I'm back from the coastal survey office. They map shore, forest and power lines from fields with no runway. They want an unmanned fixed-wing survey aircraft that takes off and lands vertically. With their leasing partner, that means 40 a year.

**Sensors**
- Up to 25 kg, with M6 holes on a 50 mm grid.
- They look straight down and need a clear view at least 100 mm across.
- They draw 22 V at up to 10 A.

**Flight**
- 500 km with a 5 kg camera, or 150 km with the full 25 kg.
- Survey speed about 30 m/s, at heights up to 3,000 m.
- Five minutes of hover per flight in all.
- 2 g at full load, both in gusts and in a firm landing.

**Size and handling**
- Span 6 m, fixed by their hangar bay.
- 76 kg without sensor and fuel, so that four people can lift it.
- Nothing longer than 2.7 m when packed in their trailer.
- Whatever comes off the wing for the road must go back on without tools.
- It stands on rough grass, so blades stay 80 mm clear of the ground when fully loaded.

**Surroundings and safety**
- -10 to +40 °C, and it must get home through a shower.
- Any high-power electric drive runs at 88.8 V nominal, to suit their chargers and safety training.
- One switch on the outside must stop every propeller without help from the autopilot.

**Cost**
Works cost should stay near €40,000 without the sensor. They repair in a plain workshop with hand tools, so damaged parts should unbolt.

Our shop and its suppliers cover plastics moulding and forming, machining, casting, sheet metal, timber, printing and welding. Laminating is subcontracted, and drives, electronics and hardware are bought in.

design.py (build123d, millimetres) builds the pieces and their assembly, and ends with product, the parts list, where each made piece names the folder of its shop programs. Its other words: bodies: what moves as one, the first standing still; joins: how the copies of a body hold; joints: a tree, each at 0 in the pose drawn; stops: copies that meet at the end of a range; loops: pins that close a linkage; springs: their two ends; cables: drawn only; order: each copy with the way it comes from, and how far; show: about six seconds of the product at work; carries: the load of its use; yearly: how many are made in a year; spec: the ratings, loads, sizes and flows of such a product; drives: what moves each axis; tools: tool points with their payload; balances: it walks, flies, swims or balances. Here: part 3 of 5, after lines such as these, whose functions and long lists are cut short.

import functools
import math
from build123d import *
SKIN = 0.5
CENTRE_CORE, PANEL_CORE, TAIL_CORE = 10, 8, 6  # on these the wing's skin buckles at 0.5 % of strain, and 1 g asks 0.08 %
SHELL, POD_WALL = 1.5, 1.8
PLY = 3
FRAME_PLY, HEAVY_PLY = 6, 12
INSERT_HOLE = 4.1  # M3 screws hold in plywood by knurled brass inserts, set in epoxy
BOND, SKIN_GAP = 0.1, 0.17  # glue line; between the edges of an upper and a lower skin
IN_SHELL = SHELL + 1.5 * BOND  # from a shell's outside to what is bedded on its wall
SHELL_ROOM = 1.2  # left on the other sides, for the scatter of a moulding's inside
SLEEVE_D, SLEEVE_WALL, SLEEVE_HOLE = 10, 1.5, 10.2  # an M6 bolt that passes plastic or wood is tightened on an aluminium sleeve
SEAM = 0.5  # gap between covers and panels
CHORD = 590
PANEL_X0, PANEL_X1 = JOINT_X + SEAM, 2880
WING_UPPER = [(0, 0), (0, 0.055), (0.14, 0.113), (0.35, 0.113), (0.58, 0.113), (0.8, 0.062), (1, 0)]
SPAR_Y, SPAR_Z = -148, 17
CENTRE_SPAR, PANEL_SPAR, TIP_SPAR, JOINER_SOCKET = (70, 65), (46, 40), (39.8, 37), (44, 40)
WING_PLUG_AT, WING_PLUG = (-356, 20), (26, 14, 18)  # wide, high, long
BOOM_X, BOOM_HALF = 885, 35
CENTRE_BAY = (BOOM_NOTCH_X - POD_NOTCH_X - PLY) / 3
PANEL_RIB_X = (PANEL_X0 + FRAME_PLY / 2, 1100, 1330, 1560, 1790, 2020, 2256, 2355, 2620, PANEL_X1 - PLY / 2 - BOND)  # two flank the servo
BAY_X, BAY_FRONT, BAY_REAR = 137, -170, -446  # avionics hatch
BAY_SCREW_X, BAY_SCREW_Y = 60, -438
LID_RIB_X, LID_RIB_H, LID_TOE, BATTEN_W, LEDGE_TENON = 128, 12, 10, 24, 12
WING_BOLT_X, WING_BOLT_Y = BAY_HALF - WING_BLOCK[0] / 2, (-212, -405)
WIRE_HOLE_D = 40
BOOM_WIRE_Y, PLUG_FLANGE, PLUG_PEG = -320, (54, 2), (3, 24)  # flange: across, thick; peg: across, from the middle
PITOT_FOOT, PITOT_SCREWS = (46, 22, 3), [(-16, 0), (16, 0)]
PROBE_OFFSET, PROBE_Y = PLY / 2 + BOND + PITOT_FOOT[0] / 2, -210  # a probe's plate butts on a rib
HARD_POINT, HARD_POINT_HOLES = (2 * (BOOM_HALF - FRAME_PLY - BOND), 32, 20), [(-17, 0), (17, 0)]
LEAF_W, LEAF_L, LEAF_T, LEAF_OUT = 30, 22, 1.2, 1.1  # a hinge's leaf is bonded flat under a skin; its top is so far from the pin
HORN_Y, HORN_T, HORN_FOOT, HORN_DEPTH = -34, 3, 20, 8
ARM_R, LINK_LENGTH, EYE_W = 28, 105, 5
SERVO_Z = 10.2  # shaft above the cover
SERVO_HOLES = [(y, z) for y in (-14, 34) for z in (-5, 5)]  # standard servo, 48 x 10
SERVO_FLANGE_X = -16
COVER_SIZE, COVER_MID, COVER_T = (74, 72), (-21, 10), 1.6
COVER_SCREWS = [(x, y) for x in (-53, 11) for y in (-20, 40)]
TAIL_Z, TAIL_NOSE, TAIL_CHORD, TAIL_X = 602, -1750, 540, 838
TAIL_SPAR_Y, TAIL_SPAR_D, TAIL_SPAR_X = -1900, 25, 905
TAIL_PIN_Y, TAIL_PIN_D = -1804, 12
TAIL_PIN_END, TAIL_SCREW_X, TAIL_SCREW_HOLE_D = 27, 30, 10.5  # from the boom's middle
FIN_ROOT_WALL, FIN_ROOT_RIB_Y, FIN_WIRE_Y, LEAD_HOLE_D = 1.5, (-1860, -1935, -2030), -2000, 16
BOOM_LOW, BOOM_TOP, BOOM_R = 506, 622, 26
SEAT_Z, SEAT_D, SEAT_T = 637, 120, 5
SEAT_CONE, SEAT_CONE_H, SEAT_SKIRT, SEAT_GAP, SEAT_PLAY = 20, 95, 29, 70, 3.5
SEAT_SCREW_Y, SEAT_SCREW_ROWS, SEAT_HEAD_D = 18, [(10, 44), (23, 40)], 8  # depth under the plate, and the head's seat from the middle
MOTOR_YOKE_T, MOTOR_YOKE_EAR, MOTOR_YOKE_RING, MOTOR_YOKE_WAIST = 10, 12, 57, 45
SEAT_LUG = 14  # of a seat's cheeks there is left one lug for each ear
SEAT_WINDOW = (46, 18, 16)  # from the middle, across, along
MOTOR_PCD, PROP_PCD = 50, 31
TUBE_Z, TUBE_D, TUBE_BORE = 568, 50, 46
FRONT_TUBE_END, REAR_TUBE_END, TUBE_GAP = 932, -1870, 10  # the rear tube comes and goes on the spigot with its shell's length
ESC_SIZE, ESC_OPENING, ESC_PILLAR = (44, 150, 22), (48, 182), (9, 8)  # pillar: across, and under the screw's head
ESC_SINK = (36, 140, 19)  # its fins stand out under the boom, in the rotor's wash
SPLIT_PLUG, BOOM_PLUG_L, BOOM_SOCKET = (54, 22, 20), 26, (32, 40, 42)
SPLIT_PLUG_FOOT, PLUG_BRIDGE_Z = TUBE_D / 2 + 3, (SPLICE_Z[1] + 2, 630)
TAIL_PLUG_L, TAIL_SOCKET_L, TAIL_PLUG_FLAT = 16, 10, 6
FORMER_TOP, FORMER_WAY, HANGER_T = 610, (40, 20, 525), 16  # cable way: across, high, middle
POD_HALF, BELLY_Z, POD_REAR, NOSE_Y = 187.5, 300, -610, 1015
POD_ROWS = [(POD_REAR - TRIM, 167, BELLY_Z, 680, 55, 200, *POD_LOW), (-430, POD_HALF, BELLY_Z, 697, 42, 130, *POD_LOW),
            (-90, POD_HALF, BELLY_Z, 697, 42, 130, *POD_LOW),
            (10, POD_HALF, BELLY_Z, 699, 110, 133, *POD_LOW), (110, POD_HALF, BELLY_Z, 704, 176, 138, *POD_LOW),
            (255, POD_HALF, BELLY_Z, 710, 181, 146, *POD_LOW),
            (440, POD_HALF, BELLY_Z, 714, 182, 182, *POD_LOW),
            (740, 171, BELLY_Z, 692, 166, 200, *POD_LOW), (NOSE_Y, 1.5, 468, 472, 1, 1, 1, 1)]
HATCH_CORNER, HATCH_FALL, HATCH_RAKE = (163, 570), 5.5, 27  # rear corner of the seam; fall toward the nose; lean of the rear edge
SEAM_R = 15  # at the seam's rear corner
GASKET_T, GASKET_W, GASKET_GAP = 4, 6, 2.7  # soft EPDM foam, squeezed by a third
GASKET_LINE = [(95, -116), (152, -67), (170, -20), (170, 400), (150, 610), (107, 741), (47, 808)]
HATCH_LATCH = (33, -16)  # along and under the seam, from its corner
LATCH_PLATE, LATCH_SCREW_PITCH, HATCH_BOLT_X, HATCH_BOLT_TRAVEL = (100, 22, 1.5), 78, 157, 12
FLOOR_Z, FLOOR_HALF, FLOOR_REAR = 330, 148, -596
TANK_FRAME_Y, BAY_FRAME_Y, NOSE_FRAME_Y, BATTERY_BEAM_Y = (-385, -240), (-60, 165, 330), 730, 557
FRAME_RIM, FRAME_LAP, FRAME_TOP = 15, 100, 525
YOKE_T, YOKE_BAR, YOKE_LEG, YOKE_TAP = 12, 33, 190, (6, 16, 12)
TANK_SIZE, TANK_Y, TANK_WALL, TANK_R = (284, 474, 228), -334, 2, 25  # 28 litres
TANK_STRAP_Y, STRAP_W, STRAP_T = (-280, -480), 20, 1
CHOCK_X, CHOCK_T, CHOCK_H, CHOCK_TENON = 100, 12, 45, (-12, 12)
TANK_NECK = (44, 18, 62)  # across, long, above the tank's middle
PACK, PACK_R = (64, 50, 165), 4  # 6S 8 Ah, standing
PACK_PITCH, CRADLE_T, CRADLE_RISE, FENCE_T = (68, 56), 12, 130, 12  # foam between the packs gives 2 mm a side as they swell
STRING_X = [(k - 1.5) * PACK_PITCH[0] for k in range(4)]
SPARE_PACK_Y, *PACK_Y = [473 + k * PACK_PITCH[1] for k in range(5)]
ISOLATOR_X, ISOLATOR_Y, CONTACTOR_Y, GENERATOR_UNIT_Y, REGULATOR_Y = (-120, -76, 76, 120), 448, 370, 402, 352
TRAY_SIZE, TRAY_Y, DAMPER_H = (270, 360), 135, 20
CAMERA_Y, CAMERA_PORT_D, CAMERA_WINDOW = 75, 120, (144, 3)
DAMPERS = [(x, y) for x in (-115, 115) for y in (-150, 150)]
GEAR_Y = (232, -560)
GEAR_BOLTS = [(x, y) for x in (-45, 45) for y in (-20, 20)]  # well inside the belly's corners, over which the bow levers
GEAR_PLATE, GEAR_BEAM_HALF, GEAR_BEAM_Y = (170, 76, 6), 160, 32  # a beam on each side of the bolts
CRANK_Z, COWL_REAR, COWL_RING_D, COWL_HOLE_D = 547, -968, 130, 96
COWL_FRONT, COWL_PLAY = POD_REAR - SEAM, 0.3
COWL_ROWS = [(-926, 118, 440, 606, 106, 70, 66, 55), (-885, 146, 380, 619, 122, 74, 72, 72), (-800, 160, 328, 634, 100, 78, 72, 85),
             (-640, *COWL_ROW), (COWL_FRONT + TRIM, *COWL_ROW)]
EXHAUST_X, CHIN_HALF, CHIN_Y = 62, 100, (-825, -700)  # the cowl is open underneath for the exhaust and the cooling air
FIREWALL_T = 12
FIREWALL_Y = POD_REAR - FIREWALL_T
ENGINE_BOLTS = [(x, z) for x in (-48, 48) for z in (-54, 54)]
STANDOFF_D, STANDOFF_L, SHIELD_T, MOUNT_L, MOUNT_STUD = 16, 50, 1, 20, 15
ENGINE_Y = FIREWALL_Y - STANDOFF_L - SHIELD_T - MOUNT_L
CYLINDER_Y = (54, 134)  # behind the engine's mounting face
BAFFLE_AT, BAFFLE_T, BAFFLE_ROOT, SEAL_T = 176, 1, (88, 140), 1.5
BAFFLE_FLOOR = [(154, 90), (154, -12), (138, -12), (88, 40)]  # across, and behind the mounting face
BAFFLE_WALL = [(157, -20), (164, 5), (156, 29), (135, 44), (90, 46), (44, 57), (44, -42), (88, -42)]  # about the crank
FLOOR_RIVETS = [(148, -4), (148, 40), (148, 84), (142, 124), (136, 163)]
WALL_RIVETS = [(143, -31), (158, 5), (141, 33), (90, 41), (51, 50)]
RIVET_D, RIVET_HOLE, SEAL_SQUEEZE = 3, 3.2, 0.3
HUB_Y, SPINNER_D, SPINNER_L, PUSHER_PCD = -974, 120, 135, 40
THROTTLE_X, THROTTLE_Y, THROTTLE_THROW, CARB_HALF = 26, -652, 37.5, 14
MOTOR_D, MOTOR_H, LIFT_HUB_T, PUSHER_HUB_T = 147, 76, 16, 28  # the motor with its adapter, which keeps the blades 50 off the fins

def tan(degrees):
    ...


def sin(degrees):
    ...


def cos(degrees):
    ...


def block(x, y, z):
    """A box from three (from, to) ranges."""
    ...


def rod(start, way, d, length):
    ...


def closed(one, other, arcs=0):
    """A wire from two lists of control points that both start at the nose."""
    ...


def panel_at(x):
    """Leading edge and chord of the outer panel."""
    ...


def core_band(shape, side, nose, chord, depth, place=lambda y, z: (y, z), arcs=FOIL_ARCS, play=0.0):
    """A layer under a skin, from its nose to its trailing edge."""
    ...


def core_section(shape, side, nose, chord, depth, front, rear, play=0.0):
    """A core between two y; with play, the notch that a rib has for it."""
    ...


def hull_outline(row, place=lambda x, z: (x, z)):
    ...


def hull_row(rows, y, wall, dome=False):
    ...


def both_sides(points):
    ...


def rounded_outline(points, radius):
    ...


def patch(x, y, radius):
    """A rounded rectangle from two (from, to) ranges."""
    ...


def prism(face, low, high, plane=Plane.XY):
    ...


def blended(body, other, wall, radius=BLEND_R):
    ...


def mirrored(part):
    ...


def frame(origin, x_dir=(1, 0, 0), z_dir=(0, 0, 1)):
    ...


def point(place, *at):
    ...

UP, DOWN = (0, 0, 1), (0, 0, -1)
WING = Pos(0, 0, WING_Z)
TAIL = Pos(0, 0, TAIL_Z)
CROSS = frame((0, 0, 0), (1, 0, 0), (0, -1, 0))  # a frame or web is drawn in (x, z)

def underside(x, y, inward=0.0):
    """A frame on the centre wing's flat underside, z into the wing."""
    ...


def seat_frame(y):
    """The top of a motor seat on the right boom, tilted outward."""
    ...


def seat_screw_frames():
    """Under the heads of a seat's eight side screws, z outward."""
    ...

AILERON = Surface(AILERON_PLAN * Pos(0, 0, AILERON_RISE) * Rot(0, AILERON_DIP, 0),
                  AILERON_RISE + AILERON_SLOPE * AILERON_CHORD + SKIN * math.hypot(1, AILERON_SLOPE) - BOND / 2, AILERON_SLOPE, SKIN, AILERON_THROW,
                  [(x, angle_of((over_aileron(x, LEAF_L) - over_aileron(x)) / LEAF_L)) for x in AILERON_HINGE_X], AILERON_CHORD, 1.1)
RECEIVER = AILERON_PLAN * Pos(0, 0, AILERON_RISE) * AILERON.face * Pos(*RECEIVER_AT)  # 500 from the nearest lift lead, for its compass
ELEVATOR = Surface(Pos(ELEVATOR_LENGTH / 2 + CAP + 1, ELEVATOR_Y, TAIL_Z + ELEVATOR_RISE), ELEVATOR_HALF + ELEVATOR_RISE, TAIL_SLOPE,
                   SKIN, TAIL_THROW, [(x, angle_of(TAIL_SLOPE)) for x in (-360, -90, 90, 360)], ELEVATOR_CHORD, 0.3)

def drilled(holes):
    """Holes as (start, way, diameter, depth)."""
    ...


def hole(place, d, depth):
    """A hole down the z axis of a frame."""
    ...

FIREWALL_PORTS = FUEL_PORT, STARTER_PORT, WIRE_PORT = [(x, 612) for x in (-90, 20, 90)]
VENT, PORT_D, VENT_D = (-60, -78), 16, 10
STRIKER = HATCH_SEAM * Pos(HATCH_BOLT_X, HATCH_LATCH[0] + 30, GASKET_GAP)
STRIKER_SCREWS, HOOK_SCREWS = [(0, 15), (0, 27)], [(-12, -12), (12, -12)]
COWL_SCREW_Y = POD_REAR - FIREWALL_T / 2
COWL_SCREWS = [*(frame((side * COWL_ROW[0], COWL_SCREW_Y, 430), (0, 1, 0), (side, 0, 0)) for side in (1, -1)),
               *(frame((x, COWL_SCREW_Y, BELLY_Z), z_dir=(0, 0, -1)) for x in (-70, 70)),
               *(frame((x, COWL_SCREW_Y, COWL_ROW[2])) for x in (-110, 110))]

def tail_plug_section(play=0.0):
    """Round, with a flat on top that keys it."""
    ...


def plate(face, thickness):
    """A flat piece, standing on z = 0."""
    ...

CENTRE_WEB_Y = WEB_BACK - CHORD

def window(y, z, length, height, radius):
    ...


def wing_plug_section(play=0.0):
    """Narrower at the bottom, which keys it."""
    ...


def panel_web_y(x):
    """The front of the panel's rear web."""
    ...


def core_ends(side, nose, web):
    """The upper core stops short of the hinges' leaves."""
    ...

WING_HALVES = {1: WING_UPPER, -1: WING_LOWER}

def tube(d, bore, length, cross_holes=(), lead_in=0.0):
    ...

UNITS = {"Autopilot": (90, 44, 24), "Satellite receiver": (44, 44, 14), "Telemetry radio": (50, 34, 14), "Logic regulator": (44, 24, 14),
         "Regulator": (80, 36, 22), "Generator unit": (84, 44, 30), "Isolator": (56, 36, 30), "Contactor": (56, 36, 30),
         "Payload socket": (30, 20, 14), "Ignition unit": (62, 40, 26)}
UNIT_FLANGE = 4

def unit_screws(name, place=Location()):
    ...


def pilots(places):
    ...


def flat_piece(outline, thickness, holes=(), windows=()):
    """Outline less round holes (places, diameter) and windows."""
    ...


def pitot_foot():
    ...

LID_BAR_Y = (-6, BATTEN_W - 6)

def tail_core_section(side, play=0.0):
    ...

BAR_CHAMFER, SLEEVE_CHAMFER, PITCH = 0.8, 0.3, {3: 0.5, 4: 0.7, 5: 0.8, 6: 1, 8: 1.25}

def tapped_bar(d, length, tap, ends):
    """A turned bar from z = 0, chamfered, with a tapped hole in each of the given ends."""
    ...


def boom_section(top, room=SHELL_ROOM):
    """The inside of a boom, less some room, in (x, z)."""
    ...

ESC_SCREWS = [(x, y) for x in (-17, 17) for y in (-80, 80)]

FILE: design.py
def make_tail_block_right():
    """Joins the boom's tube to the tailplane's spar and pin. It is bedded on the shell's inner wall."""
    front, rear, wall = TAIL_PIN_Y + 14, TAIL_SPAR_Y - 16, 3
    with BuildPart() as part:
        add(rod((0, front, TUBE_Z), (0, -1, 0), TUBE_D + 2 * wall, front - rear))
        add([rod((-BOOM_HALF, y, TAIL_Z), (1, 0, 0), d + 2 * wall, 2 * BOOM_HALF) for y, d in ((TAIL_PIN_Y, TAIL_PIN_D), (TAIL_SPAR_Y, TAIL_SPAR_D))])
        add([block((-BOOM_HALF, BOOM_HALF), (y, y - wall), (TUBE_Z - 28, FORMER_TOP)) for y in (front + 1, REAR_TUBE_END)])
        add(prism(Pos(IN_SHELL - SHELL - SHELL_ROOM, 0) * boom_section(BOOM_TOP), -front - 5, -rear + 5, Plane.XZ), mode=Mode.INTERSECT)
        add(rod((0, front + 2, TUBE_Z), (0, -1, 0), TUBE_D + 2 * BOND, front + 2 - REAR_TUBE_END + BOND), mode=Mode.SUBTRACT)
        add(Solid.make_cone(TUBE_D / 2 + 1.5, TUBE_D / 2, 1.5, Plane((0, front + 1, TUBE_Z), z_dir=(0, -1, 0))), mode=Mode.SUBTRACT)
        add(rod((0, front, TUBE_Z - 4), (0, -1, 0), 36, front - rear + 5), mode=Mode.SUBTRACT)
        for y, d, start, end in ((TAIL_SPAR_Y, TAIL_SPAR_D + 0.4, -BOOM_HALF, BOOM_HALF), (TAIL_PIN_Y, TAIL_PIN_D + 0.4, -BOOM_HALF, TAIL_PIN_END),
                                 (TAIL_PIN_Y, 5.5, 0, BOOM_HALF), (TAIL_PIN_Y, TAIL_SCREW_HOLE_D, TAIL_SCREW_X, BOOM_HALF)):
            add(rod((start, y, TAIL_Z), (1, 0, 0), d, end - start), mode=Mode.SUBTRACT)
        add(block((-5, 5), (front, rear - 5), (TAIL_Z + 11, BOOM_TOP)), mode=Mode.SUBTRACT)  # way for the servo leads
    return part.part


def make_tail_block_left():
    return mirrored(make_tail_block_right())


SEAT_FOOT_R = SEAT_D / 2 - (SHELL + SEAT_PLAY) / cos(SEAT_CONE)
MOTOR_SCREWS = [(MOTOR_PCD / 2 * cos(a), MOTOR_PCD / 2 * sin(a)) for a in range(45, 360, 90)]
SPARE_SCREWS = [(30 * cos(a), 30 * sin(a)) for a in range(0, 360, 90)]  # for motors with a bolt circle of 60
SEAT_BORE = 20


def seat_window():
    middle, width, length = SEAT_WINDOW
    return patch((-width / 2, width / 2), (-middle - length / 2, length / 2 - middle), 3.5)


def make_motor_seat():
    """It stands on two yokes, and its four lugs are screwed to their ears."""
    with BuildPart() as part:
        with BuildSketch(Plane.XZ):
            Polygon((SEAT_BORE / 2, 0), (SEAT_BORE / 2, -SEAT_T - SEAT_SKIRT), (SEAT_FOOT_R - SEAT_SKIRT * tan(SEAT_CONE), -SEAT_T - SEAT_SKIRT),
                    (SEAT_FOOT_R, -SEAT_T), (SEAT_D / 2, -SEAT_T), (SEAT_D / 2, 0), align=None)
        revolve(axis=Axis.Z)
        with BuildSketch(Plane.XY.offset(-SEAT_T)):
            Circle(SEAT_D / 2)
            with GridLocations(0, 2 * SEAT_SCREW_Y, 1, 2):
                Rectangle(SEAT_D, SEAT_LUG, mode=Mode.SUBTRACT)
            Rectangle(SEAT_GAP, SEAT_D)
        extrude(amount=-SEAT_SKIRT, mode=Mode.SUBTRACT)
        with BuildSketch():
            with Locations(*MOTOR_SCREWS, *SPARE_SCREWS):
                Circle(2.75)
            add(seat_window())
        extrude(amount=-SEAT_T, mode=Mode.SUBTRACT)
        add([place * rod((0, 0, 0), way, d, 12) for place in seat_screw_frames() for way, d in ((UP, SEAT_HEAD_D), (DOWN, 4.5))], mode=Mode.SUBTRACT)
    return part.part


def motor_yoke_holes(d, depth):
    return [((side * (SEAT_GAP / 2 - BOND), -SEAT_T - row[0], 0), (-side, 0, 0), d, depth) for side in (1, -1) for row in SEAT_SCREW_ROWS]


def make_motor_yoke():
    """Drawn in (x, z) of the seat's frame. Bonded round the boom's tube, it takes the motor's thrust and torque past the shell."""
    centre = point(seat_frame(0).inverse(), 0, 0, TUBE_Z)
    half, foot, ring, waist = SEAT_GAP / 2 - BOND, -SEAT_T - SEAT_SKIRT, MOTOR_YOKE_RING / 2, MOTOR_YOKE_WAIST / 2
    with BuildPart() as part:
        with BuildSketch():
            Polygon((half, -SEAT_T), (-half, -SEAT_T), (-half, foot), (centre.X - waist, centre.Z), (centre.X + waist, centre.Z),
                    (half, foot), align=None)
            add(patch((MOTOR_YOKE_EAR - half, half - MOTOR_YOKE_EAR), (foot - 4, 10), 8), mode=Mode.SUBTRACT)
            with Locations((centre.X, centre.Z)):
                Circle(ring)
                Circle(TUBE_D / 2 + BOND, mode=Mode.SUBTRACT)
        extrude(amount=MOTOR_YOKE_T / 2, both=True)
        add(drilled(motor_yoke_holes(4, MOTOR_YOKE_EAR + 1)), mode=Mode.SUBTRACT)
    return part.part


# ================================================================ inside the fuselage
FLOOR_TOP = FLOOR_Z + BOND + FRAME_PLY


def yoke_frame(y):
    """The top of a yoke, under the wing's saddle."""
    return underside(0, y, -POD_WALL - BOND)


def yoke_holes(d, depth):
    return [((side * WING_BOLT_X, 0, 0), (0, -1, 0), d, depth) for side in (1, -1)]


def yoke(y):
    """Drawn in (x, z) from its top. The fuselage hangs from the wing's bolts by its legs, which are bonded to the sides."""
    top, row = point(yoke_frame(y)).Z, hull_row(POD_ROWS, y, POD_WALL + BOND, dome=True)
    thread, depth, tapped = YOKE_TAP
    with BuildPart() as part:
        with BuildSketch() as sketch:
            add(Face(hull_outline(row, lambda x, z: (x, z - top))))
            add(rounded_outline(both_sides([(POD_HALF + 8, -YOKE_LEG), (POD_HALF + 8, -20), (POD_HALF - 12, 0)]), 1), mode=Mode.INTERSECT)
            add(rounded_outline(both_sides([(POD_HALF - 6, -YOKE_LEG - 40), (POD_HALF - 18, -YOKE_BAR)]), 16), mode=Mode.SUBTRACT)
            with Locations((0, -YOKE_BAR / 2)):
                with GridLocations(74, 0, 3, 1):
                    SlotOverall(62, YOKE_BAR - 18, mode=Mode.SUBTRACT)
        extrude(amount=YOKE_T / 2, both=True)
        add(drilled([*yoke_holes(thread, tapped), *yoke_holes(thread - PITCH[thread], depth)]), mode=Mode.SUBTRACT)
    return part.part


def make_front_yoke():
    return yoke(WING_BOLT_Y[0])


def make_rear_yoke():
    return yoke(WING_BOLT_Y[1])


def make_frame():
    """The right half of a frame, in (x, z); the halves lap under the floor, so that each passes the bay's opening."""
    row = hull_row(POD_ROWS, 0, POD_WALL + BOND, dome=True)
    half = round(row[1]) - FRAME_RIM
    with BuildPart() as part:
        with BuildSketch():
            add(Face(hull_outline(row)))
            with Locations((-FRAME_LAP, 0)):
                Rectangle(2 * POD_HALF, FRAME_TOP, align=(Align.MIN, Align.MIN), mode=Mode.INTERSECT)
            add(rounded_outline(both_sides([(FLOOR_HALF + 4, FLOOR_Z), (half, FLOOR_Z + 45), (half, FRAME_TOP + 50)]), 4), mode=Mode.SUBTRACT)
        extrude(amount=FRAME_PLY / 2, both=True)
    return part.part


def floor_beam(y):
    """Drawn in (x, z). It carries the battery floor."""
    row = hull_row(POD_ROWS, y + FRAME_PLY / 2, POD_WALL + BOND, dome=True)
    with BuildPart() as part:
        with BuildSketch():
            add(Face(hull_outline(row)))
            split(bisect_by=Plane.XZ.offset(-FLOOR_Z))
        extrude(amount=FRAME_PLY / 2, both=True)
    return part.part


def make_nose_frame():
    return floor_beam(NOSE_FRAME_Y)


def make_battery_beam():
    return floor_beam(BATTERY_BEAM_Y)


def make_gear_plate():
    """Tapped, so that a bow is changed from outside."""
    return flat_piece(patch((-GEAR_PLATE[0] / 2, GEAR_PLATE[0] / 2), (-GEAR_PLATE[1] / 2, GEAR_PLATE[1] / 2), 6), GEAR_PLATE[2], [(GEAR_BOLTS, 6)],
                      [patch((-30, 30), (-24, 24), 12)])


def gear_beam(y):
    """Drawn in (x, z). It stands over the gear plate, and spreads a landing into the floor and the belly's corners."""
    row = hull_row(POD_ROWS, y - HEAVY_PLY / 2, POD_WALL + BOND, dome=True)
    with BuildPart() as part:
        with BuildSketch():
            add(Face(hull_outline(row)))
            Rectangle(2 * GEAR_BEAM_HALF, 2 * FLOOR_Z, mode=Mode.INTERSECT)
            Rectangle(GEAR_PLATE[0] + 2 * SEAM, 2 * (row[2] + GEAR_PLATE[2]), mode=Mode.SUBTRACT)
        extrude(amount=HEAVY_PLY / 2, both=True)
    return part.part


def make_front_gear_beam():
    return gear_beam(GEAR_Y[0])


def make_middle_gear_beam():
    return gear_beam(GEAR_Y[1] + GEAR_BEAM_Y)


def make_rear_gear_beam():
    return gear_beam(GEAR_Y[1] - GEAR_BEAM_Y)


def strap_slot(x, y, width=4.5):
    return patch((x - math.copysign(0.2, x), x + math.copysign(width, x)), (y - STRAP_W / 2 - 2, y + STRAP_W / 2 + 2), 1)


CHOCKS = [(side * CHOCK_X, TANK_Y + end * TANK_SIZE[1] / 2, end) for side in (1, -1) for end in (1, -1)]


def make_tank_floor():
    notches = [strap_slot(side * TANK_SIZE[0] / 2, y, 20) for side in (1, -1) for y in TANK_STRAP_Y]
    mortises = [window(x, y, CHOCK_T + 2 * BOND, CHOCK_TENON[1] - CHOCK_TENON[0] + 2 * BOND, 0.1) for x, y, _ in CHOCKS]
    windows = [patch((side * 12, side * 112), y, 25) for side in (1, -1) for y in ((-518, -405), (-365, -260), (-220, -130))]
    return flat_piece(patch((-FLOOR_HALF, FLOOR_HALF), (FLOOR_REAR, BAY_FRAME_Y[0] - SEAM), 10), FRAME_PLY, [([VENT], VENT_D)],
                      notches + mortises + windows)


def make_tank_chock():
    """Drawn in (y, z) from under the tank's end, which it stops; its tenon stands in the floor."""
    rear, front = CHOCK_TENON
    with BuildPart() as part:
        with BuildSketch():
            Polygon((rear - 6, 0), (rear, 0), (rear, -FRAME_PLY), (front, -FRAME_PLY), (front, 0), (front + 12, 0), (front + 12, 10), (10, CHOCK_H),
                    (rear - 6, CHOCK_H), align=None)
            add(patch((-100, 1), (0, 100), TANK_R), mode=Mode.SUBTRACT)  # with room for the moulding's scatter
            add(patch((-100, rear - 2), (-1, 100), 0.1), mode=Mode.SUBTRACT)
        extrude(amount=CHOCK_T / 2, both=True)
    return part.part


def make_bay_floor():
    return flat_piece(patch((-FLOOR_HALF, FLOOR_HALF), (BAY_FRAME_Y[0], BAY_FRAME_Y[2] - SEAM), 10), FRAME_PLY,
                      [([(x, TRAY_Y + y) for x, y in DAMPERS], 6.6)], [patch((-92, 92), y, 25) for y in ((-30, 148), (210, 305))])


ROW_HALF, PACK_HALF = STRING_X[-1] + PACK_PITCH[0] - PACK[0] / 2, PACK_PITCH[0] - PACK[0] / 2  # over the foam
PACKS = [*((x, y) for y in PACK_Y for x in STRING_X), (0, SPARE_PACK_Y)]
FLOOR_UNITS = [*((name, Pos(x, y) * Rot(0, 0, 90)) for name, y in (("Isolator", ISOLATOR_Y), ("Contactor", CONTACTOR_Y)) for x in ISOLATOR_X),
               ("Generator unit", Pos(0, GENERATOR_UNIT_Y)), ("Regulator", Pos(0, REGULATOR_Y))]
PAYLOAD_SOCKET = Pos(0, TRAY_SIZE[1] / 2 - 14)


def battery_slots():
    return [strap_slot(side * half, y) for side in (1, -1) for half, y in (*((ROW_HALF, y) for y in PACK_Y), (PACK_HALF, SPARE_PACK_Y))]


def cradle_outline(grow=0.0):
    reach = PACK_PITCH[1] - PACK[1] / 2 + grow
    half, spare, rear = ROW_HALF + grow, PACK_HALF + grow, PACK_Y[0] - reach
    return rounded_outline(both_sides([(spare, SPARE_PACK_Y - reach), (spare, rear), (half, rear), (half, PACK_Y[-1] + reach)]), 2)


def make_battery_floor():
    outline = patch((-FLOOR_HALF, FLOOR_HALF), (BAY_FRAME_Y[2], NOSE_FRAME_Y + 8), 6)
    inserts = pilots(screw for name, place in FLOOR_UNITS for screw in unit_screws(name, place))
    return flat_piece(outline, FRAME_PLY, [(inserts, INSERT_HOLE), (PACKS, 40)], battery_slots())


def make_battery_fence():
    return flat_piece(cradle_outline(10), FENCE_T, windows=[cradle_outline(BOND), *battery_slots()])


def make_battery_cradle():
    """Soft foam, cut 1 under the packs' size, which it grips; one lies in the fence, and one near the packs' tops."""
    return flat_piece(cradle_outline(), CRADLE_T, windows=[window(x, y, PACK[0] - 1, PACK[1] - 1, PACK_R) for x, y in PACKS])


def make_payload_tray():
    """A camera looks down through it and the belly's window."""
    grid = [(x, y) for x in (-75, -25, 25, 75) for y in (-150, -100, -50, 0, 50, 100) if math.hypot(x, y + TRAY_Y - CAMERA_Y) > CAMERA_PORT_D / 2 + 10]
    holes = [(DAMPERS + grid, 6.6), ([(0, CAMERA_Y - TRAY_Y)], CAMERA_PORT_D), (pilots(unit_screws("Payload socket", PAYLOAD_SOCKET)), INSERT_HOLE)]
    return flat_piece(patch((-TRAY_SIZE[0] / 2, TRAY_SIZE[0] / 2), (-TRAY_SIZE[1] / 2, TRAY_SIZE[1] / 2), 15), FRAME_PLY, holes)


def tank_body(wall=0.0):
    d, length, height = TANK_NECK
    with BuildPart() as part:
        Box(*(size - 2 * wall for size in TANK_SIZE))
        fillet(part.edges(), TANK_R - wall)
    return blended(part.part, rod((0, TANK_SIZE[1] / 2 - 20, height), (0, 1, 0), d - 2 * wall, length + 20 - wall), wall)


TANK_MOUTH = ((0, TANK_SIZE[1] / 2 + TANK_NECK[1], TANK_NECK[2]), (0, -1, 0), 32, 6)


def make_tank():
    with BuildPart() as part:
        add(tank_body())
        add(tank_body(TANK_WALL), mode=Mode.SUBTRACT)
        add(drilled([TANK_MOUTH]), mode=Mode.SUBTRACT)
    return part.part


FIREWALL = Pos(0, POD_REAR - BOND, 0) * CROSS
IGNITIONS = [Pos(side * 115, 530) * Rot(0, 0, 90) for side in (1, -1)]
THROTTLE_SERVO_Y = FIREWALL_Y - BOND - COVER_T - SERVO_Z
THROTTLE_DROP = math.sqrt(LINK_LENGTH ** 2 - (THROTTLE_Y - THROTTLE_SERVO_Y) ** 2)
THROTTLE_COVER = Pos(THROTTLE_X, CRANK_Z - THROTTLE_DROP, FIREWALL_T + COVER_T)
COWL_INSERTS = [place * Pos(0, 0, -SHELL - COWL_PLAY) for place in COWL_SCREWS]
FIREWALL_EDGE_HOLES = [hole(FIREWALL.inverse() * place, INSERT_HOLE, 10) for place in COWL_INSERTS]


def make_firewall():
    """Drawn in (x, z). The cowl slides over its edge."""
    outline = Face(hull_outline(hull_row(COWL_ROWS, COWL_SCREW_Y, SHELL + COWL_PLAY)))
    cheeks = [patch((side * 146, side * 200), (474, 700), 12) for side in (1, -1)]  # cut back for the cooling air
    small = pilots([*(screw for place in IGNITIONS for screw in unit_screws("Ignition unit", place)),
                    *(THROTTLE_COVER * Pos(*at) for at in COVER_SCREWS)])
    with BuildPart() as part:
        add(flat_piece(outline, FIREWALL_T,
                       [([(x, CRANK_Z + z) for x, z in ENGINE_BOLTS], SLEEVE_HOLE), (FIREWALL_PORTS, PORT_D), (small, INSERT_HOLE),
                        ([*((x, 358) for x in (-85, 0, 85)), *((x, 438) for x in (-108, 108)), (0, CRANK_Z)], 66)], cheeks))
        add(drilled(FIREWALL_EDGE_HOLES), mode=Mode.SUBTRACT)
    return part.part


STANDOFF_TAP = (6, 21, 16)


def make_standoff():
    return tapped_bar(STANDOFF_D, STANDOFF_L, STANDOFF_TAP, [0, STANDOFF_L])


def make_heat_shield():
    """Drawn about the crank. It keeps the silencers' heat off the firewall and the throttle's servo."""
    outline = rounded_outline(both_sides([(110, -205), (135, -150), (135, -60), (62, -36), (62, 68)]), 10)
    return flat_piece(outline, SHIELD_T, [(ENGINE_BOLTS, 6.6)], [patch((-36, 36), (-38, 80), 8), patch((THROTTLE_X - 4, 36), (-98, 0), 4)])


BAFFLE_UNDER = -48 - BAFFLE_T  # under the silencer's flange


def rivet_holes(rivets):
    return [Pos(*at) * Face(Wire.make_circle(RIVET_HOLE / 2)) for at in rivets]


def baffle_floor():
    """In (x, z) of the engine's frame, up to the bend."""
    outline = Face(Wire.make_polygon([*((x, BAFFLE_AT - BAFFLE_T) for x in BAFFLE_ROOT), *BAFFLE_FLOOR][::-1]))
    return outline.cut(*(Pos(x, z) * Face(Wire.make_circle(2.75)) for x, _, z in SILENCER_SCREWS), *rivet_holes(FLOOR_RIVETS)).faces()[0]


def baffle_wall():
    """In (x, y) of the engine's frame, from the bend up, with its window behind the fins."""
    outline = Face(Wire.make_polygon([*((x, BAFFLE_UNDER + 2 * BAFFLE_T) for x in BAFFLE_ROOT), *BAFFLE_WALL]))
    return (outline - patch((60, 128), (-32, 36), 8) - rivet_holes(WALL_RIVETS)).faces()[0]


def make_baffle_right():
    """It closes the cowl's cheek below and behind the cylinders, so that the inlet's air leaves through their fins."""
    bend = Axis((0, BAFFLE_UNDER + 2 * BAFFLE_T, BAFFLE_AT - BAFFLE_T), (-1, 0, 0))
    floor = prism(baffle_floor(), -BAFFLE_UNDER - BAFFLE_T, -BAFFLE_UNDER, Plane.XZ)
    with BuildPart() as part:
        add([floor, Solid.revolve(floor.faces().sort_by(Axis.Z)[-1], 90, bend), prism(baffle_wall(), BAFFLE_AT, BAFFLE_AT + BAFFLE_T)])
    return part.part


def make_baffle_left():
    return mirrored(make_baffle_right())


SEAM_TURN = 90 - HATCH_RAKE - HATCH_FALL
SEAM_TANGENT = SEAM_R * tan(SEAM_TURN / 2)

def gasket_half(way):
    """Flat, from the seam's corner: what lies on the seam (way 1), or on the face behind it (way -1)."""
    with BuildSketch() as sketch:
        inner = rounded_outline(both_sides(GASKET_LINE), 30)
        offset(inner, amount=GASKET_W)
        add(inner, mode=Mode.SUBTRACT)
        split(bisect_by=Plane((0, way * SEAM_TANGENT, 0), z_dir=(0, way, 0)))
    return sketch.sketch.face()


def make_gasket():
    """In the frame of the hatch's seam: one ring round the bay's opening."""
    front = prism(gasket_half(1), 0, GASKET_T)
    corner = Axis((0, SEAM_TANGENT, SEAM_R), (-1, 0, 0))
    with BuildPart() as part:
        add([front, *(Solid.revolve(end, SEAM_TURN, corner) for end in front.faces().group_by(Axis.Y)[0]),
             Rot(-SEAM_TURN, 0, 0) * prism(gasket_half(-1), 0, GASKET_T)])
    return part.part


def make_latch_plate():
    with BuildPart() as part:
        with BuildSketch():
            SlotOverall(*LATCH_PLATE[:2])
            SlotOverall(HATCH_BOLT_TRAVEL + 7, 7, mode=Mode.SUBTRACT)
            with Locations((-LATCH_SCREW_PITCH / 2, 0), (LATCH_SCREW_PITCH / 2, 0)):
                Circle(1.7, mode=Mode.SUBTRACT)
        extrude(amount=LATCH_PLATE[2])
    return part.part


STRIKER_T, STRIKER_W, STRIKER_FOOT, STRIKER_LEG, STRIKER_EYE_D = 2, 16, 34, 26, 7
STRIKER_EYE = GASKET_GAP - HATCH_LATCH[1] - 0.45  # the bolt bears on the eye's foot, with the gasket squeezed


def make_striker():
    """An angle under the hatch, with an eye for the latch's bolt."""
    with BuildPart() as part:
        with BuildSketch(Plane.YZ) as sketch:
            Polygon((0, 0), (0, -STRIKER_LEG), (STRIKER_T, -STRIKER_LEG), (STRIKER_T, -STRIKER_T), (STRIKER_FOOT, -STRIKER_T), (STRIKER_FOOT, 0),
                    align=None)
            for corner, radius in (((0, 0), 2 * STRIKER_T), ((STRIKER_T, -STRIKER_T), STRIKER_T)):
                fillet(sketch.vertices().sort_by_distance(corner)[0], radius)
        extrude(amount=STRIKER_W / 2, both=True)
        add([*(rod((*at, 1), (0, 0, -1), 3.4, 5) for at in STRIKER_SCREWS), rod((0, -1, -STRIKER_EYE), (0, 1, 0), STRIKER_EYE_D, 5)],
            mode=Mode.SUBTRACT)
    return part.part


GUSSET = point(STRIKER, 0, 2, SHELL + 0.5)


def make_hatch_gusset():
    """Drawn in (x, z). It ties the flange over a striker to the hatch's side."""
    row, low = hull_row(POD_ROWS, GUSSET.Y - FRAME_PLY / 2, IN_SHELL, dome=True), GUSSET.Z
    with BuildPart() as part:
        with BuildSketch():
            add(Face(hull_outline(row)))
            Polygon((144, low), (POD_HALF - 8, low), (POD_HALF + 2, low + 10), (POD_HALF + 2, low + 60), (160, low + 60), (144, low + 10), align=None,
                    mode=Mode.INTERSECT)
        extrude(amount=FRAME_PLY / 2, both=True)
    return part.part


HOOK_T = 10


def make_hatch_hook():
    """Its toe slants under the front edge of the opening, along the hatch's way in. Set in its slots, it wedges the hatch on the gasket."""
    low = GASKET_GAP - HOOK_T
    front = lambda z: (-(z + POD_WALL) * tan(HATCH_RAKE + HATCH_FALL), z)
    with BuildPart() as part:
        with BuildSketch(Plane.YZ):
            Polygon((-30, GASKET_GAP), (-30, low), (-5, low), (2, -17), front(-14), front(GASKET_GAP), align=None)
        extrude(amount=20, both=True)
        with BuildSketch():
            with Locations(*HOOK_SCREWS):
                SlotOverall(7.4, 3.4, rotation=90)
        extrude(amount=HOOK_T, both=True, mode=Mode.SUBTRACT)
    return part.part


PROP_SCREWS = [(PROP_PCD / 2 * cos(a), PROP_PCD / 2 * sin(a)) for a in range(45, 360, 90)]
PUSHER_SCREWS = [(PUSHER_PCD / 2 * cos(a), PUSHER_PCD / 2 * sin(a)) for a in range(45, 360, 90)]
CLAMP_T = 4


def make_propeller_clamp():
    return flat_piece(Face(Wire.make_circle(23)), CLAMP_T, [(PROP_SCREWS, 4.5), ([(0, 0)], 10.5)])


def make_pusher_clamp():
    return flat_piece(Face(Wire.make_circle(29)), CLAMP_T, [(PUSHER_SCREWS, 6.6), ([(0, 0)], 10.5)])


# ================================================================ bought parts
def screw(d, length, head_d, head_h, key, domed=False):
    with BuildPart() as part:
        Cylinder(head_d / 2, head_h, align=(Align.CENTER, Align.CENTER, Align.MIN))
        chamfer(part.edges().group_by(Axis.Z)[-1], head_h * (0.6 if domed else 0.1))
        Cylinder(d / 2, length, align=(Align.CENTER, Align.CENTER, Align.MAX))
        with BuildSketch(Plane.XY.offset(head_h)):
            RegularPolygon(key / 2, 6, major_radius=False)
        extrude(amount=-head_h / 2, mode=Mode.SUBTRACT)
    return part.part


def nut(d, flats, height):
    with BuildPart() as part:
        with BuildSketch():
            RegularPolygon(flats / 2, 6, major_radius=False)
            Circle(d / 2, mode=Mode.SUBTRACT)
        extrude(amount=height)
    return part.part


def solid_of(adds, cuts=()):
    """A bought unit, by its outside."""
    with BuildPart() as part:
        add(list(adds))
        if cuts:
            add(list(cuts), mode=Mode.SUBTRACT)
    return part.part


def rivet(d, grip):
    """As set, with a round head at each end."""
    rim, head = 0.875 * d, 0.6 * d
    with BuildPart() as part:
        with BuildSketch(Plane.XZ):
            with BuildLine():
                TangentArc((0, head), (rim, 0), tangent=(1, 0))
                Polyline((rim, 0), (d / 2, 0), (d / 2, -grip), (rim, -grip))
                TangentArc((0, -grip - head), (rim, -grip), tangent=(1, 0))
                Line((0, -grip - head), (0, head))
            make_face()
        revolve(axis=Axis.Z)
    return part.part


def standard(name):
    """A screw, nut, washer, pin, rivet or insert, by its standard's name."""
    kind, size = name.split()
    d, length = [*map(float, size.lstrip("M").split("x")), 0][:2]
    return {"ISO4762": lambda: screw(d, length, {3: 5.5, 4: 7, 5: 8.5, 6: 10}[d], d, {3: 2.5, 4: 3, 5: 4, 6: 5}[d]),
            "ISO7380": lambda: screw(d, length, {3: 5.7, 4: 7.6, 5: 9.5, 6: 10.5}[d], 0.55 * d, {3: 2, 4: 2.5, 5: 3, 6: 4}[d], True),
            "TAPPING": lambda: screw(d, length, 5.5, 2.4, 2, True),
            "ISO10511": lambda: nut(d, *{3: (5.5, 4), 6: (10, 7)}[d]),
            "ISO4035": lambda: nut(d, *{6: (10, 3.2), 8: (13, 4)}[d]),
            "ISO7089": lambda: tube(*{3: (7, 3.2, SEAL_WASHER_T), 6: (12, 6.4, WASHER_T)}[d]),
            "RIVET": lambda: rivet(d, length),
            "ISO2338": lambda: solid_of([rod((0, 0, 0), (0, 0, 1), d, length)]),
            "INSERT": lambda: solid_of([rod((0, 0, 0), (0, 0, -1), d + 1, length)], [rod((0, 0, 0), (0, 0, -1), d, length)])}[kind]()


WASHER_T, WEDGE_T, SEAL_WASHER_T = 1.6, 1.8, 0.5


def electronic_unit(name):
    length, width, height = UNITS[name]
    return solid_of([prism(patch((-length / 2, length / 2), (-width / 2, width / 2), 4), 0, height),
                     prism(patch((-length / 2 - 10, length / 2 + 10), (-7, 7), 4), 0, UNIT_FLANGE),
                     block((-length / 4, length / 4), (-5, 5), (height, height + 4))],  # its socket
                    [rod(point(place), UP, 3.2, UNIT_FLANGE) for place in unit_screws(name)])


def make_controller():
    (width, length, height), (sink_w, sink_l, sink_h) = ESC_SIZE, ESC_SINK
    fins = [(sink_w - 1) * (k / 8 - 0.5) for k in range(9)]
    return solid_of([block((-width / 2, width / 2), (-length / 2, length / 2), (0, height)),
                     block((-width / 2, width / 2), (-length / 2 - 10, length / 2 + 10), (0, UNIT_FLANGE)),
                     *(block((x - 0.5, x + 0.5), (-sink_l / 2, sink_l / 2), (height, height + sink_h)) for x in fins)],
                    [rod((*at, 0), UP, 3.2, UNIT_FLANGE) for at in ESC_SCREWS])


def straight_core(section, length, cuts=()):
    """Core sheet, cut to size and bonded to the skin's curve."""
    return solid_of([prism(section, -length / 2, length / 2, Plane.YZ)], cuts)


def centre_core(side, probe=False):
    """For one bay between ribs; a lower one is grooved for the spar, and may be notched for a probe's plate."""
    length = CENTRE_BAY - PLY - 2 * BOND
    section = core_section(WING_HALVES[side], side, 0, CHORD, CENTRE_CORE, *core_ends(-1, 0, CENTRE_WEB_Y + PLY))
    groove = rod((-length, SPAR_Y, SPAR_Z), (1, 0, 0), CENTRE_SPAR[0] + 2 * BOND, 2 * length)
    notch = prism(window(length / 2, PROBE_Y, 2 * PITOT_FOOT[0] + 2, PITOT_FOOT[1] + 3, 1), -50, 50)
    return straight_core(section, length, [groove, notch][:(side < 0) + probe])


def make_lid_core():
    return straight_core(core_section(WING_UPPER, 1, 0, CHORD, CENTRE_CORE, BAY_FRONT - 4, BAY_SCREW_Y + LID_BAR_Y[1] + 1),
                         2 * (LID_RIB_X - BOND) - FRAME_PLY)


def rail_opening(place):
    """Through a core, for a cover and its two rails. Epoxy fills the gap round each rail, so that the core takes its load and not the bare skin."""
    return place * prism(window(*COVER_MID, COVER_SIZE[0] + 18, COVER_SIZE[1] + 4, 2), -5, 15)


def panel_core(side):
    ends = PANEL_X0 + FRAME_PLY + BOND, PANEL_RIB_X[-1] - PLY / 2 - BOND
    sheet = Solid.make_loft([core_band(WING_HALVES[side], side, *panel_at(x), PANEL_CORE, lambda y, z: (x, y, z), 0) for x in ends], ruled=True)
    edges = [[(x, y) for y in core_ends(side, panel_at(x)[0], panel_web_y(x))] for x in (ends[0] - 1, ends[1] + 1)]
    plan = prism(Face(Wire.make_polygon([*edges[0], *edges[1][::-1]])), -100, 100)
    return solid_of((sheet & plan).solids(), [rail_opening(WING.inverse() * place) for place in (AILERON.hinge * AILERON.servo, RECEIVER) if side < 0])


def tail_core(side):
    opening = rail_opening(TAIL.inverse() * ELEVATOR.hinge * ELEVATOR.servo)
    return straight_core(tail_core_section(side), 2 * (TAIL_X - FRAME_PLY - BOND), [opening, opening.mirror(Plane.YZ)] if side < 0 else [])


def baffle_seal(outline, rivets):
    """It laps the baffle's edge on the side that the air presses."""
    return solid_of([prism(Face(Wire.make_polygon(outline)), -SEAL_T / 2, SEAL_T / 2)],
                    [rod((*at, -SEAL_T), UP, RIVET_D, 2 * SEAL_T) for at in rivets])


def make_former_tape():
    """Round a former's edge, as the shell squeezes it."""
    ring = boom_section(BOOM_TOP, 0) - boom_section(BOOM_TOP)
    return plate((ring & patch((-BOOM_HALF, BOOM_HALF), (0, FORMER_TOP - 3), 1)).faces()[0], FRAME_PLY)


def make_servo():
    """Standard case 40 x 20, shaft along x."""
    return solid_of([block((-44, -6), (-10, 30), (-10, 10)), block((SERVO_FLANGE_X, SERVO_FLANGE_X + 2.5), (-17, 37), (-9, 9)),
                     rod((-6, 0, 0), (1, 0, 0), 14, 2)],
                    [rod((-3, 0, 0), (-1, 0, 0), 6.06, 12), *(rod((SERVO_FLANGE_X, y, z), (1, 0, 0), 3.4, 3) for y, z in SERVO_HOLES)])


def lever():
    """An arm that points to -z, tapped M3 at its end."""
    with BuildPart() as part:
        with BuildSketch(Plane.YZ):
            Circle(6)
            Polygon((-5, 0), (-3.5, -ARM_R), (3.5, -ARM_R), (5, 0), align=None)
            with Locations((0, -ARM_R)):
                Circle(4)
                Circle(1.5, mode=Mode.SUBTRACT)
        extrude(amount=HORN_T / 2, both=True)
    return part.part


def make_servo_arm():
    return solid_of([lever(), rod((0, 0, 0), (-1, 0, 0), 6, 14.9), rod((0, 0, 0), (-1, 0, 0), 9, 3.9)])


def make_pushrod():
    """Along y, with a ball link at each end."""
    eyes = [(-EYE_W / 2, y, 0) for y in (0, LINK_LENGTH)]
    return solid_of([rod((0, 0, 0), (0, 1, 0), 3, LINK_LENGTH), *(rod(at, (1, 0, 0), 8, EYE_W) for at in eyes),
                     *(rod((0, y, 0), (0, 1, 0), 4.6, 18) for y in (0, LINK_LENGTH - 18))],
                    [rod(at, (1, 0, 0), 3.08, EYE_W) for at in eyes])


LEAF_Z = (LEAF_OUT - LEAF_T, LEAF_OUT)


def make_hinge_leaf():
    half = LEAF_W / 2
    knuckles = [(5.1, half), (-half, -5.1)]
    return solid_of([block((-half, half), (2.4, LEAF_L), LEAF_Z), rod((-half, 0, 0), (1, 0, 0), 2, LEAF_W),
                     *(block(x, (0, 3), LEAF_Z) for x in knuckles), *(rod((a, 0, 0), (1, 0, 0), 3.6, b - a) for a, b in knuckles)])


def make_hinge_flap():
    return solid_of([block((-LEAF_W / 2, LEAF_W / 2), (-LEAF_L, -2.4), LEAF_Z), block((-5, 5), (-3, 0), LEAF_Z), rod((-5, 0, 0), (1, 0, 0), 3.6, 10)],
                    [rod((-5, 0, 0), (1, 0, 0), 2.08, 10)])


def make_motor_stator():
    """Base, bearing tower and 36 wound teeth."""
    with BuildPart() as part:
        add([rod((0, 0, 0), UP, MOTOR_D - 11, 5), rod((0, 0, 0), UP, 64, 12), rod((0, 0, 0), UP, 40, 45.8)])
        with BuildSketch(Plane.XY.offset(12)):
            Circle(46)
            with PolarLocations(55, 36):
                Rectangle(22, 6)
        extrude(amount=28)
        add([rod((0, 0, 3), UP, 20.06, 50), *(rod((*at, 0), UP, 5, 10) for at in MOTOR_SCREWS)], mode=Mode.SUBTRACT)
    return part.part


def make_motor_rotor():
    """Magnet bell with its shaft and the propeller's boss."""
    with BuildPart() as part:
        with BuildSketch(Plane.XZ):
            Polygon((0, 4), (10, 4), (10, 46), (67, 46), (67, 8), (MOTOR_D / 2, 8), (MOTOR_D / 2, 47), (MOTOR_D / 2 - 3, 50), (24, 50), (24, MOTOR_H),
                    (5, MOTOR_H), (5, MOTOR_H + 18), (0, MOTOR_H + 18), align=None)
        revolve(axis=Axis.Z)
        with BuildSketch(Plane.XY.offset(50)):
            with PolarLocations(46, 6):
                Circle(16)
        extrude(amount=-5, mode=Mode.SUBTRACT)
        add([rod((*at, MOTOR_H), DOWN, 4, 12) for at in PROP_SCREWS], mode=Mode.SUBTRACT)
    return part.part


# Blade: share of the radius, chord and thickness as shares of the diameter, greatest twist
BLADE_ROWS = [(0.04, 0.036, 0.013, 0), (0.15, 0.056, 0.011, 12), (0.3, 0.082, 0.009, 24), (0.55, 0.075, 0.007, 24), (0.8, 0.052, 0.005, 24),
              (0.95, 0.03, 0.003, 24), (1, 0.01, 0.002, 24)]


def propeller(size, hand, hub_d, hub_t, screws, hole_d):
    """Two blades along y. hand 1 turns anticlockwise about z and pulls toward +z."""
    d, pitch = size

    def section(share, chord, thick, most):
        r, twist = share * d / 2, min(most, math.degrees(math.atan2(pitch, math.pi * share * d)))
        at = lambda u, v: (-hand * d * (u * chord * cos(twist) - v * thick * sin(twist)), r,
                           hub_t / 2 + d * (u * chord * sin(twist) + v * thick * cos(twist)))
        return closed(*[[at(0.45, 0), at(0.45, rise), at(-0.1, rise), at(-0.55, 0)] for rise in (0.85, -0.45)])

    blade = Solid.make_loft([section(*row) for row in BLADE_ROWS], ruled=True)
    return solid_of([rod((0, 0, 0), UP, hub_d, hub_t), blade, Rot(0, 0, 180) * blade],
                    [rod((0, 0, 0), UP, 10.1, hub_t), *(rod((*at, 0), UP, hole_d, hub_t) for at in screws), rod((0, 0, hub_t), UP, hub_d + 4, 10),
                     rod((0, 0, 0), DOWN, hub_d + 4, 10)])


CRANK_L = ENGINE_Y - HUB_Y
SILENCER_SCREWS = [(100, -44, z) for z in CYLINDER_Y]
CARB_SCREWS = [(0, y) for y in (-26, 26)]
TERMINALS = (0, 47, 170)  # of the starter-generator and the two Hall sensors


def make_engine():
    """Four opposed cylinders, z aft from the mounting face, y up. The starter-generator's stator stands on its nose, behind the terminals."""
    case = [prism(patch((-60, 60), (-66, 66), 12), 0, 6), rod((0, 0, 0), UP, 80, 195), rod((0, 0, 0), UP, 48, 238), rod((0, 0, 206), UP, 84, 26),
            block((-14, 14), (30, TERMINALS[1] + 7), (TERMINALS[2], 195))]
    for side in (1, -1):
        case.append(block((side * 46, side * 108), (-44, -20), (CYLINDER_Y[0] - 12, CYLINDER_Y[1] + 12)))
        for z in CYLINDER_Y:
            across = Plane((0, 0, z), x_dir=(0, 0, 1), z_dir=(side, 0, 0))
            case += [rod((0, 0, z), (side, 0, 0), 52, 128), rod((0, 0, z), (side, 0, 0), 18, 152),
                     *(prism(patch((-36, 36), (-36, 36), 14), x, x + 2.5, across) for x in range(62, 126, 9))]
    return solid_of(case, [rod((0, 0, 16), UP, 25.06, CRANK_L), *(rod((x, y, 0), UP, 6.6, 6) for x, y in ENGINE_BOLTS),
                           *(rod((*at, 0), UP, 4, 12) for at in CARB_SCREWS),
                           *(rod((side * x, y, z), (0, 1, 0), 5, 14) for side in (1, -1) for x, y, z in SILENCER_SCREWS)])


PILOT_L = 50


def make_crankshaft():
    return solid_of([rod((0, 0, 17), UP, 25, CRANK_L - 17), rod((0, 0, 240), UP, 40, 15), rod((0, 0, CRANK_L), DOWN, 60, 28),
                     rod((0, 0, CRANK_L), UP, 10, PILOT_L), rod((0, 0, 203), UP, 96, 41) - rod((0, 0, 203), UP, 86, 37)],  # the magnets' bell
                    [rod((0, 0, CRANK_L + PILOT_L), DOWN, 5, 18), *(rod((*at, CRANK_L), DOWN, 6, 20) for at in PUSHER_SCREWS)])


def make_silencer():
    """From the middle of its flange, which lies under two cylinders."""
    half = (CYLINDER_Y[1] - CYLINDER_Y[0]) / 2
    return solid_of([block((-16, 46), (-4, 0), (-half - 12, half + 12)), rod((0, -72, -half - 22), UP, 56, 2 * half + 44),
                     *(rod((0, 0, z), (0, -1, 0), 22, 60) for z in (-half, half)), rod((0, -72, 0), (0, -1, 0), 22, 118)],
                    [rod((0, -90, 0), (0, -1, 0), 19, 110),
                     *(rod((SILENCER_SCREWS[0][0] - EXHAUST_X, 0, z), (0, -1, 0), 5.5, 4) for z in (-half, half))])


THROTTLE_AT = ENGINE_Y - THROTTLE_Y
CARB_BARB, BARB_L = frame((-CARB_HALF, 10, -30), UP, (-1, 0, 0)), 13
CHOKE = (-10, 38, -47)  # the top of its solenoid


def make_carburettor():
    return solid_of([block((-CARB_HALF, CARB_HALF), (-17, 17), (THROTTLE_AT - 14, 0)), prism(patch((-12, 12), (-33, 33), 8), -6, 0),
                     CARB_BARB * rod((0, 0, 0), UP, 5, BARB_L), rod(CHOKE, (0, -1, 0), 12, 24)],
                    [rod((0, 0, 0), DOWN, 22, 60), rod((-20, 0, THROTTLE_AT), (1, 0, 0), 6.06, 40),
                     *(rod((*at, 0), DOWN, 4.5, 6) for at in CARB_SCREWS)])


def make_throttle_lever():
    near, far = THROTTLE_X - CARB_HALF - BOND, THROTTLE_X + CARB_HALF + BOND
    return solid_of([lever(), rod((0, 0, 0), (-1, 0, 0), 6, far), rod((0, 0, 0), (-1, 0, 0), 10, near), rod((-far, 0, 0), (-1, 0, 0), 10, 2),
                     Pos(-THROTTLE_X, 0, 0) * Rot(45, 0, 0) * rod((0, 0, -0.5), UP, 21, 1)])


def make_spinner_plate():
    return flat_piece(Face(Wire.make_circle(SPINNER_D / 2)), CLAMP_T, [(PUSHER_SCREWS, 6.6), ([(0, 0)], 10.1)])


SPINNER_SCREW_Z = 114


def make_spinner():
    with BuildPart() as part:
        with BuildSketch(Plane.XZ):
            with BuildLine():
                r = SPINNER_D / 2
                RadiusArc((r, 0), (6, SPINNER_L - CLAMP_T), -200)
                Polyline((6, SPINNER_L - CLAMP_T), (4.6, SPINNER_L - CLAMP_T), (4.6, SPINNER_SCREW_Z), (2.75, SPINNER_SCREW_Z), (2.75, 108),
                         (22, 108))
                RadiusArc((22, 108), (r - 1.5, 0), 198)
                Line((r - 1.5, 0), (r, 0))
            make_face()
        revolve(axis=Axis.Z)
        add(prism(patch((-28, 28), (-20, PUSHER_HUB_T + 4), 8), -SPINNER_D, SPINNER_D, Plane.XZ), mode=Mode.SUBTRACT)
    return part.part


def make_engine_mount():
    return solid_of([rod((0, 0, 0), UP, 25, MOUNT_L), rod((0, 0, -MOUNT_STUD), UP, 6, MOUNT_L + 2 * MOUNT_STUD)])


def make_damper():
    return solid_of([rod((0, 0, 0), UP, 20, DAMPER_H)], [rod((0, 0, 0), UP, 6, 7), rod((0, 0, DAMPER_H), DOWN, 6, 7)])


def make_battery():
    return solid_of([prism(patch((-PACK[0] / 2, PACK[0] / 2), (0.1 - PACK[1] / 2, PACK[1] / 2 - 0.1), PACK_R), 0, PACK[2]),
                     block((-11, 11), (12, 22), (PACK[2], PACK[2] + 8))])


def strap(half, height, corner):
    """A loop in (x, z) round what stands on a floor, and round that floor."""
    with BuildSketch() as inside:
        with Locations((0, -FRAME_PLY)):
            Rectangle(2 * half, height + FRAME_PLY, align=(Align.CENTER, Align.MIN))
        if corner:
            fillet(inside.vertices().group_by(Axis.Y)[-1], corner)
    with BuildPart() as part:
        with BuildSketch(Plane.XZ):
            add(inside.sketch)
            offset(amount=STRAP_T)
            add(inside.sketch, mode=Mode.SUBTRACT)
        extrude(amount=STRAP_W / 2, both=True)
        add(block((-14, 14), (-STRAP_W / 2, STRAP_W / 2), (height + STRAP_T, height + STRAP_T + 3)))  # buckle
    return part.part


BARBS = [(9 * cos(a), 9 * sin(a)) for a in (-90, 150, 30)]  # feed, vent, filler


def make_tank_stopper():
    """Its centre screw swells the rubber, which is drawn as it sits: tight in the mouth."""
    return solid_of([rod((0, 0, 0), DOWN, TANK_MOUTH[2] + 1, 14), rod((0, 0, 3), UP, 6, 2), rod((0, 0, 0), UP, 40, 3),
                     *(rod((*at, 0), UP, 5, 16) for at in BARBS)], [rod((*at, -14), UP, 3, 30) for at in BARBS])


def make_hatch_latch():
    reach = HATCH_BOLT_X - POD_HALF
    return solid_of([block((-POD_WALL - 7, -POD_WALL), (-45, 45), (-10, 10)), block((reach - 6, -POD_WALL), (-30, 20), (-7, 7))],
                    [rod((reach, -28, 0), (0, 1, 0), 6.1, 50),
                     prism(patch((-HATCH_BOLT_TRAVEL / 2 - 2.5, HATCH_BOLT_TRAVEL / 2 + 2.5), (-2.55, 2.55), 0.5), reach, 0, Plane.YZ),
                     *(rod((-POD_WALL, y, 0), (-1, 0, 0), 3, 7) for y in (-LATCH_SCREW_PITCH / 2, LATCH_SCREW_PITCH / 2))])


def make_hatch_bolt():
    reach = HATCH_BOLT_X - POD_HALF
    return solid_of([rod((reach, -14, 0), (0, 1, 0), 6, 48), rod((reach, HATCH_BOLT_TRAVEL / 2, 0), (1, 0, 0), 5, 7 - reach)])


def make_pitot():
    return solid_of([rod((0, 0, 0), UP, 8, 9), prism(pitot_foot(), -PITOT_FOOT[2], 0), prism(patch((-4, 4), (-9, 9), 3.5), -50, 0),
                     rod((0, -14, -50), (0, 1, 0), 10, 60), rod((0, 0, -50), (0, 1, 0), 6, 250)],
                    [rod((*at, 0), DOWN, 3.4, PITOT_FOOT[2]) for at in PITOT_SCREWS])


def make_antenna():
    """A blade on the same foot as the pitot probe."""
    blade = Face(Wire.make_polygon([(10, -1), (-10, -1), (-32, -85), (-20, -85)]))
    return solid_of([rod((0, 0, 0), UP, 8, 9), prism(pitot_foot(), -PITOT_FOOT[2], 0), prism(blade, -2.5, 2.5, Plane.YZ)],
                    [rod((*at, 0), DOWN, 3.4, PITOT_FOOT[2]) for at in PITOT_SCREWS])


def make_switch():
    """From the inside of the wall that it stands in."""
    return solid_of([rod((0, 0, 0), UP, 6, 8), rod((0, 0, 0), UP, 3, 18), block((-6.5, 6.5), (-6.5, 6.5), (-10, 0)),
                     *(block((-5, 5), (y - 0.4, y + 0.4), (-15, -10)) for y in (-2.5, 2.5))])


def make_filler_valve():
    return solid_of([rod((0, 0, 0), UP, 16, 3), rod((0, 0, 0), DOWN, 8, 10), rod((0, 0, 0), DOWN, 5, 22)],
                    [rod((0, 0, -22), UP, 3, 22), rod((0, 0, 3), DOWN, 5, 2)])


def make_wing_plug():
    """From its face. It mates as the panel is pushed home, and its flange lies on the rib's inner side."""
    width, height, length = WING_PLUG
    return solid_of([prism(wing_plug_section(BOND), 0, length), prism(window(0, 0, width + 8, height + 8, 3), FRAME_PLY + BOND, FRAME_PLY + 2)])


BOOM_PLUG_FLAT = 16


def make_boom_socket():
    """From the wing's underside. Its base stands between the two ribs, and takes the plug's flange."""
    (width, length, height), (d, thickness) = BOOM_SOCKET, PLUG_FLANGE
    return solid_of([prism(window(0, 0, HARD_POINT[0], d + 8, 2), SKIN + BOND, thickness + 3),
                     prism(window(0, 0, width, length, 2), thickness, height)],
                    [rod((0, 0, 0), UP, d + 0.6, thickness + BOND)])


def make_boom_plug():
    """From the boom's top, where two pegs under its flange clock it; its leads leave by two flats."""
    body = rod((0, 0, 0), DOWN, WIRE_HOLE_D - 2 * BOND, BOOM_PLUG_L).cut(
        *(block((-20, 20), (end * BOOM_PLUG_FLAT, end * 20), (-BOOM_PLUG_L, -4)) for end in (1, -1)))
    return solid_of([body, rod((0, 0, 0), UP, *PLUG_FLANGE), *(rod((0, end * PLUG_PEG[1], 0), DOWN, PLUG_PEG[0], 3) for end in (1, -1))])


def make_split_plug():
    """From the tube's axis at the split. Both halves ride on their tubes, which the spigot lines up."""
    (width, length, height), foot = SPLIT_PLUG, SPLIT_PLUG_FOOT
    return solid_of([block((-width / 2, width / 2), (0, length), (foot, foot + height)), block((-15, 15), (TUBE_GAP / 2, length), (0, foot))],
                    [rod((0, 0, 0), (0, 1, 0), TUBE_D + 2 * BOND, length)])


def make_tail_plug():
    """From its face; its back bears on the rib's inner side."""
    return solid_of([prism(tail_plug_section(BOND), 0, TAIL_PLUG_L), rod((0, 0, FRAME_PLY + 2 * SEAM + BOND), UP, LEAD_HOLE_D + 5, 3)])


def make_tail_socket():
    return solid_of([prism(tail_plug_section(BOND), 0, TAIL_SOCKET_L)])


def grommet(hole_d, bore, wall, bead=3):
    """From the face of its wall that it is pushed in at."""
    return solid_of([rod((0, 0, 0), UP, hole_d, wall), rod((0, 0, 0), DOWN, hole_d + 3, 1.5), rod((0, 0, wall), UP, hole_d + bead, 1.5)],
                    [rod((0, 0, -2), UP, bore, wall + 4)])


def make_hose_clip():
    return tube(8.4, 5, 5)


# ================================================================ where each copy lies, what holds it, and the order of assembly
# Every screw into metal goes in with medium thread locker, unless it has a lock nut or a wedge-lock washer.
# "glue" is structural epoxy, on abraded and primed faces. Spars, joiners and spigots slide in their tubes wherever no join is listed.
PLACES, JOINS, JOINTS, LOOPS, DRIVES, STOPS, SPRINGS = {}, [], [], [], [], [], []
BODIES, SERVO_FRAMES = {"airframe": []}, {}
SIDES = {1: "right", -1: "left"}
AHEAD = (0, 1, 0)
FLIP = Rot(180, 0, 0)
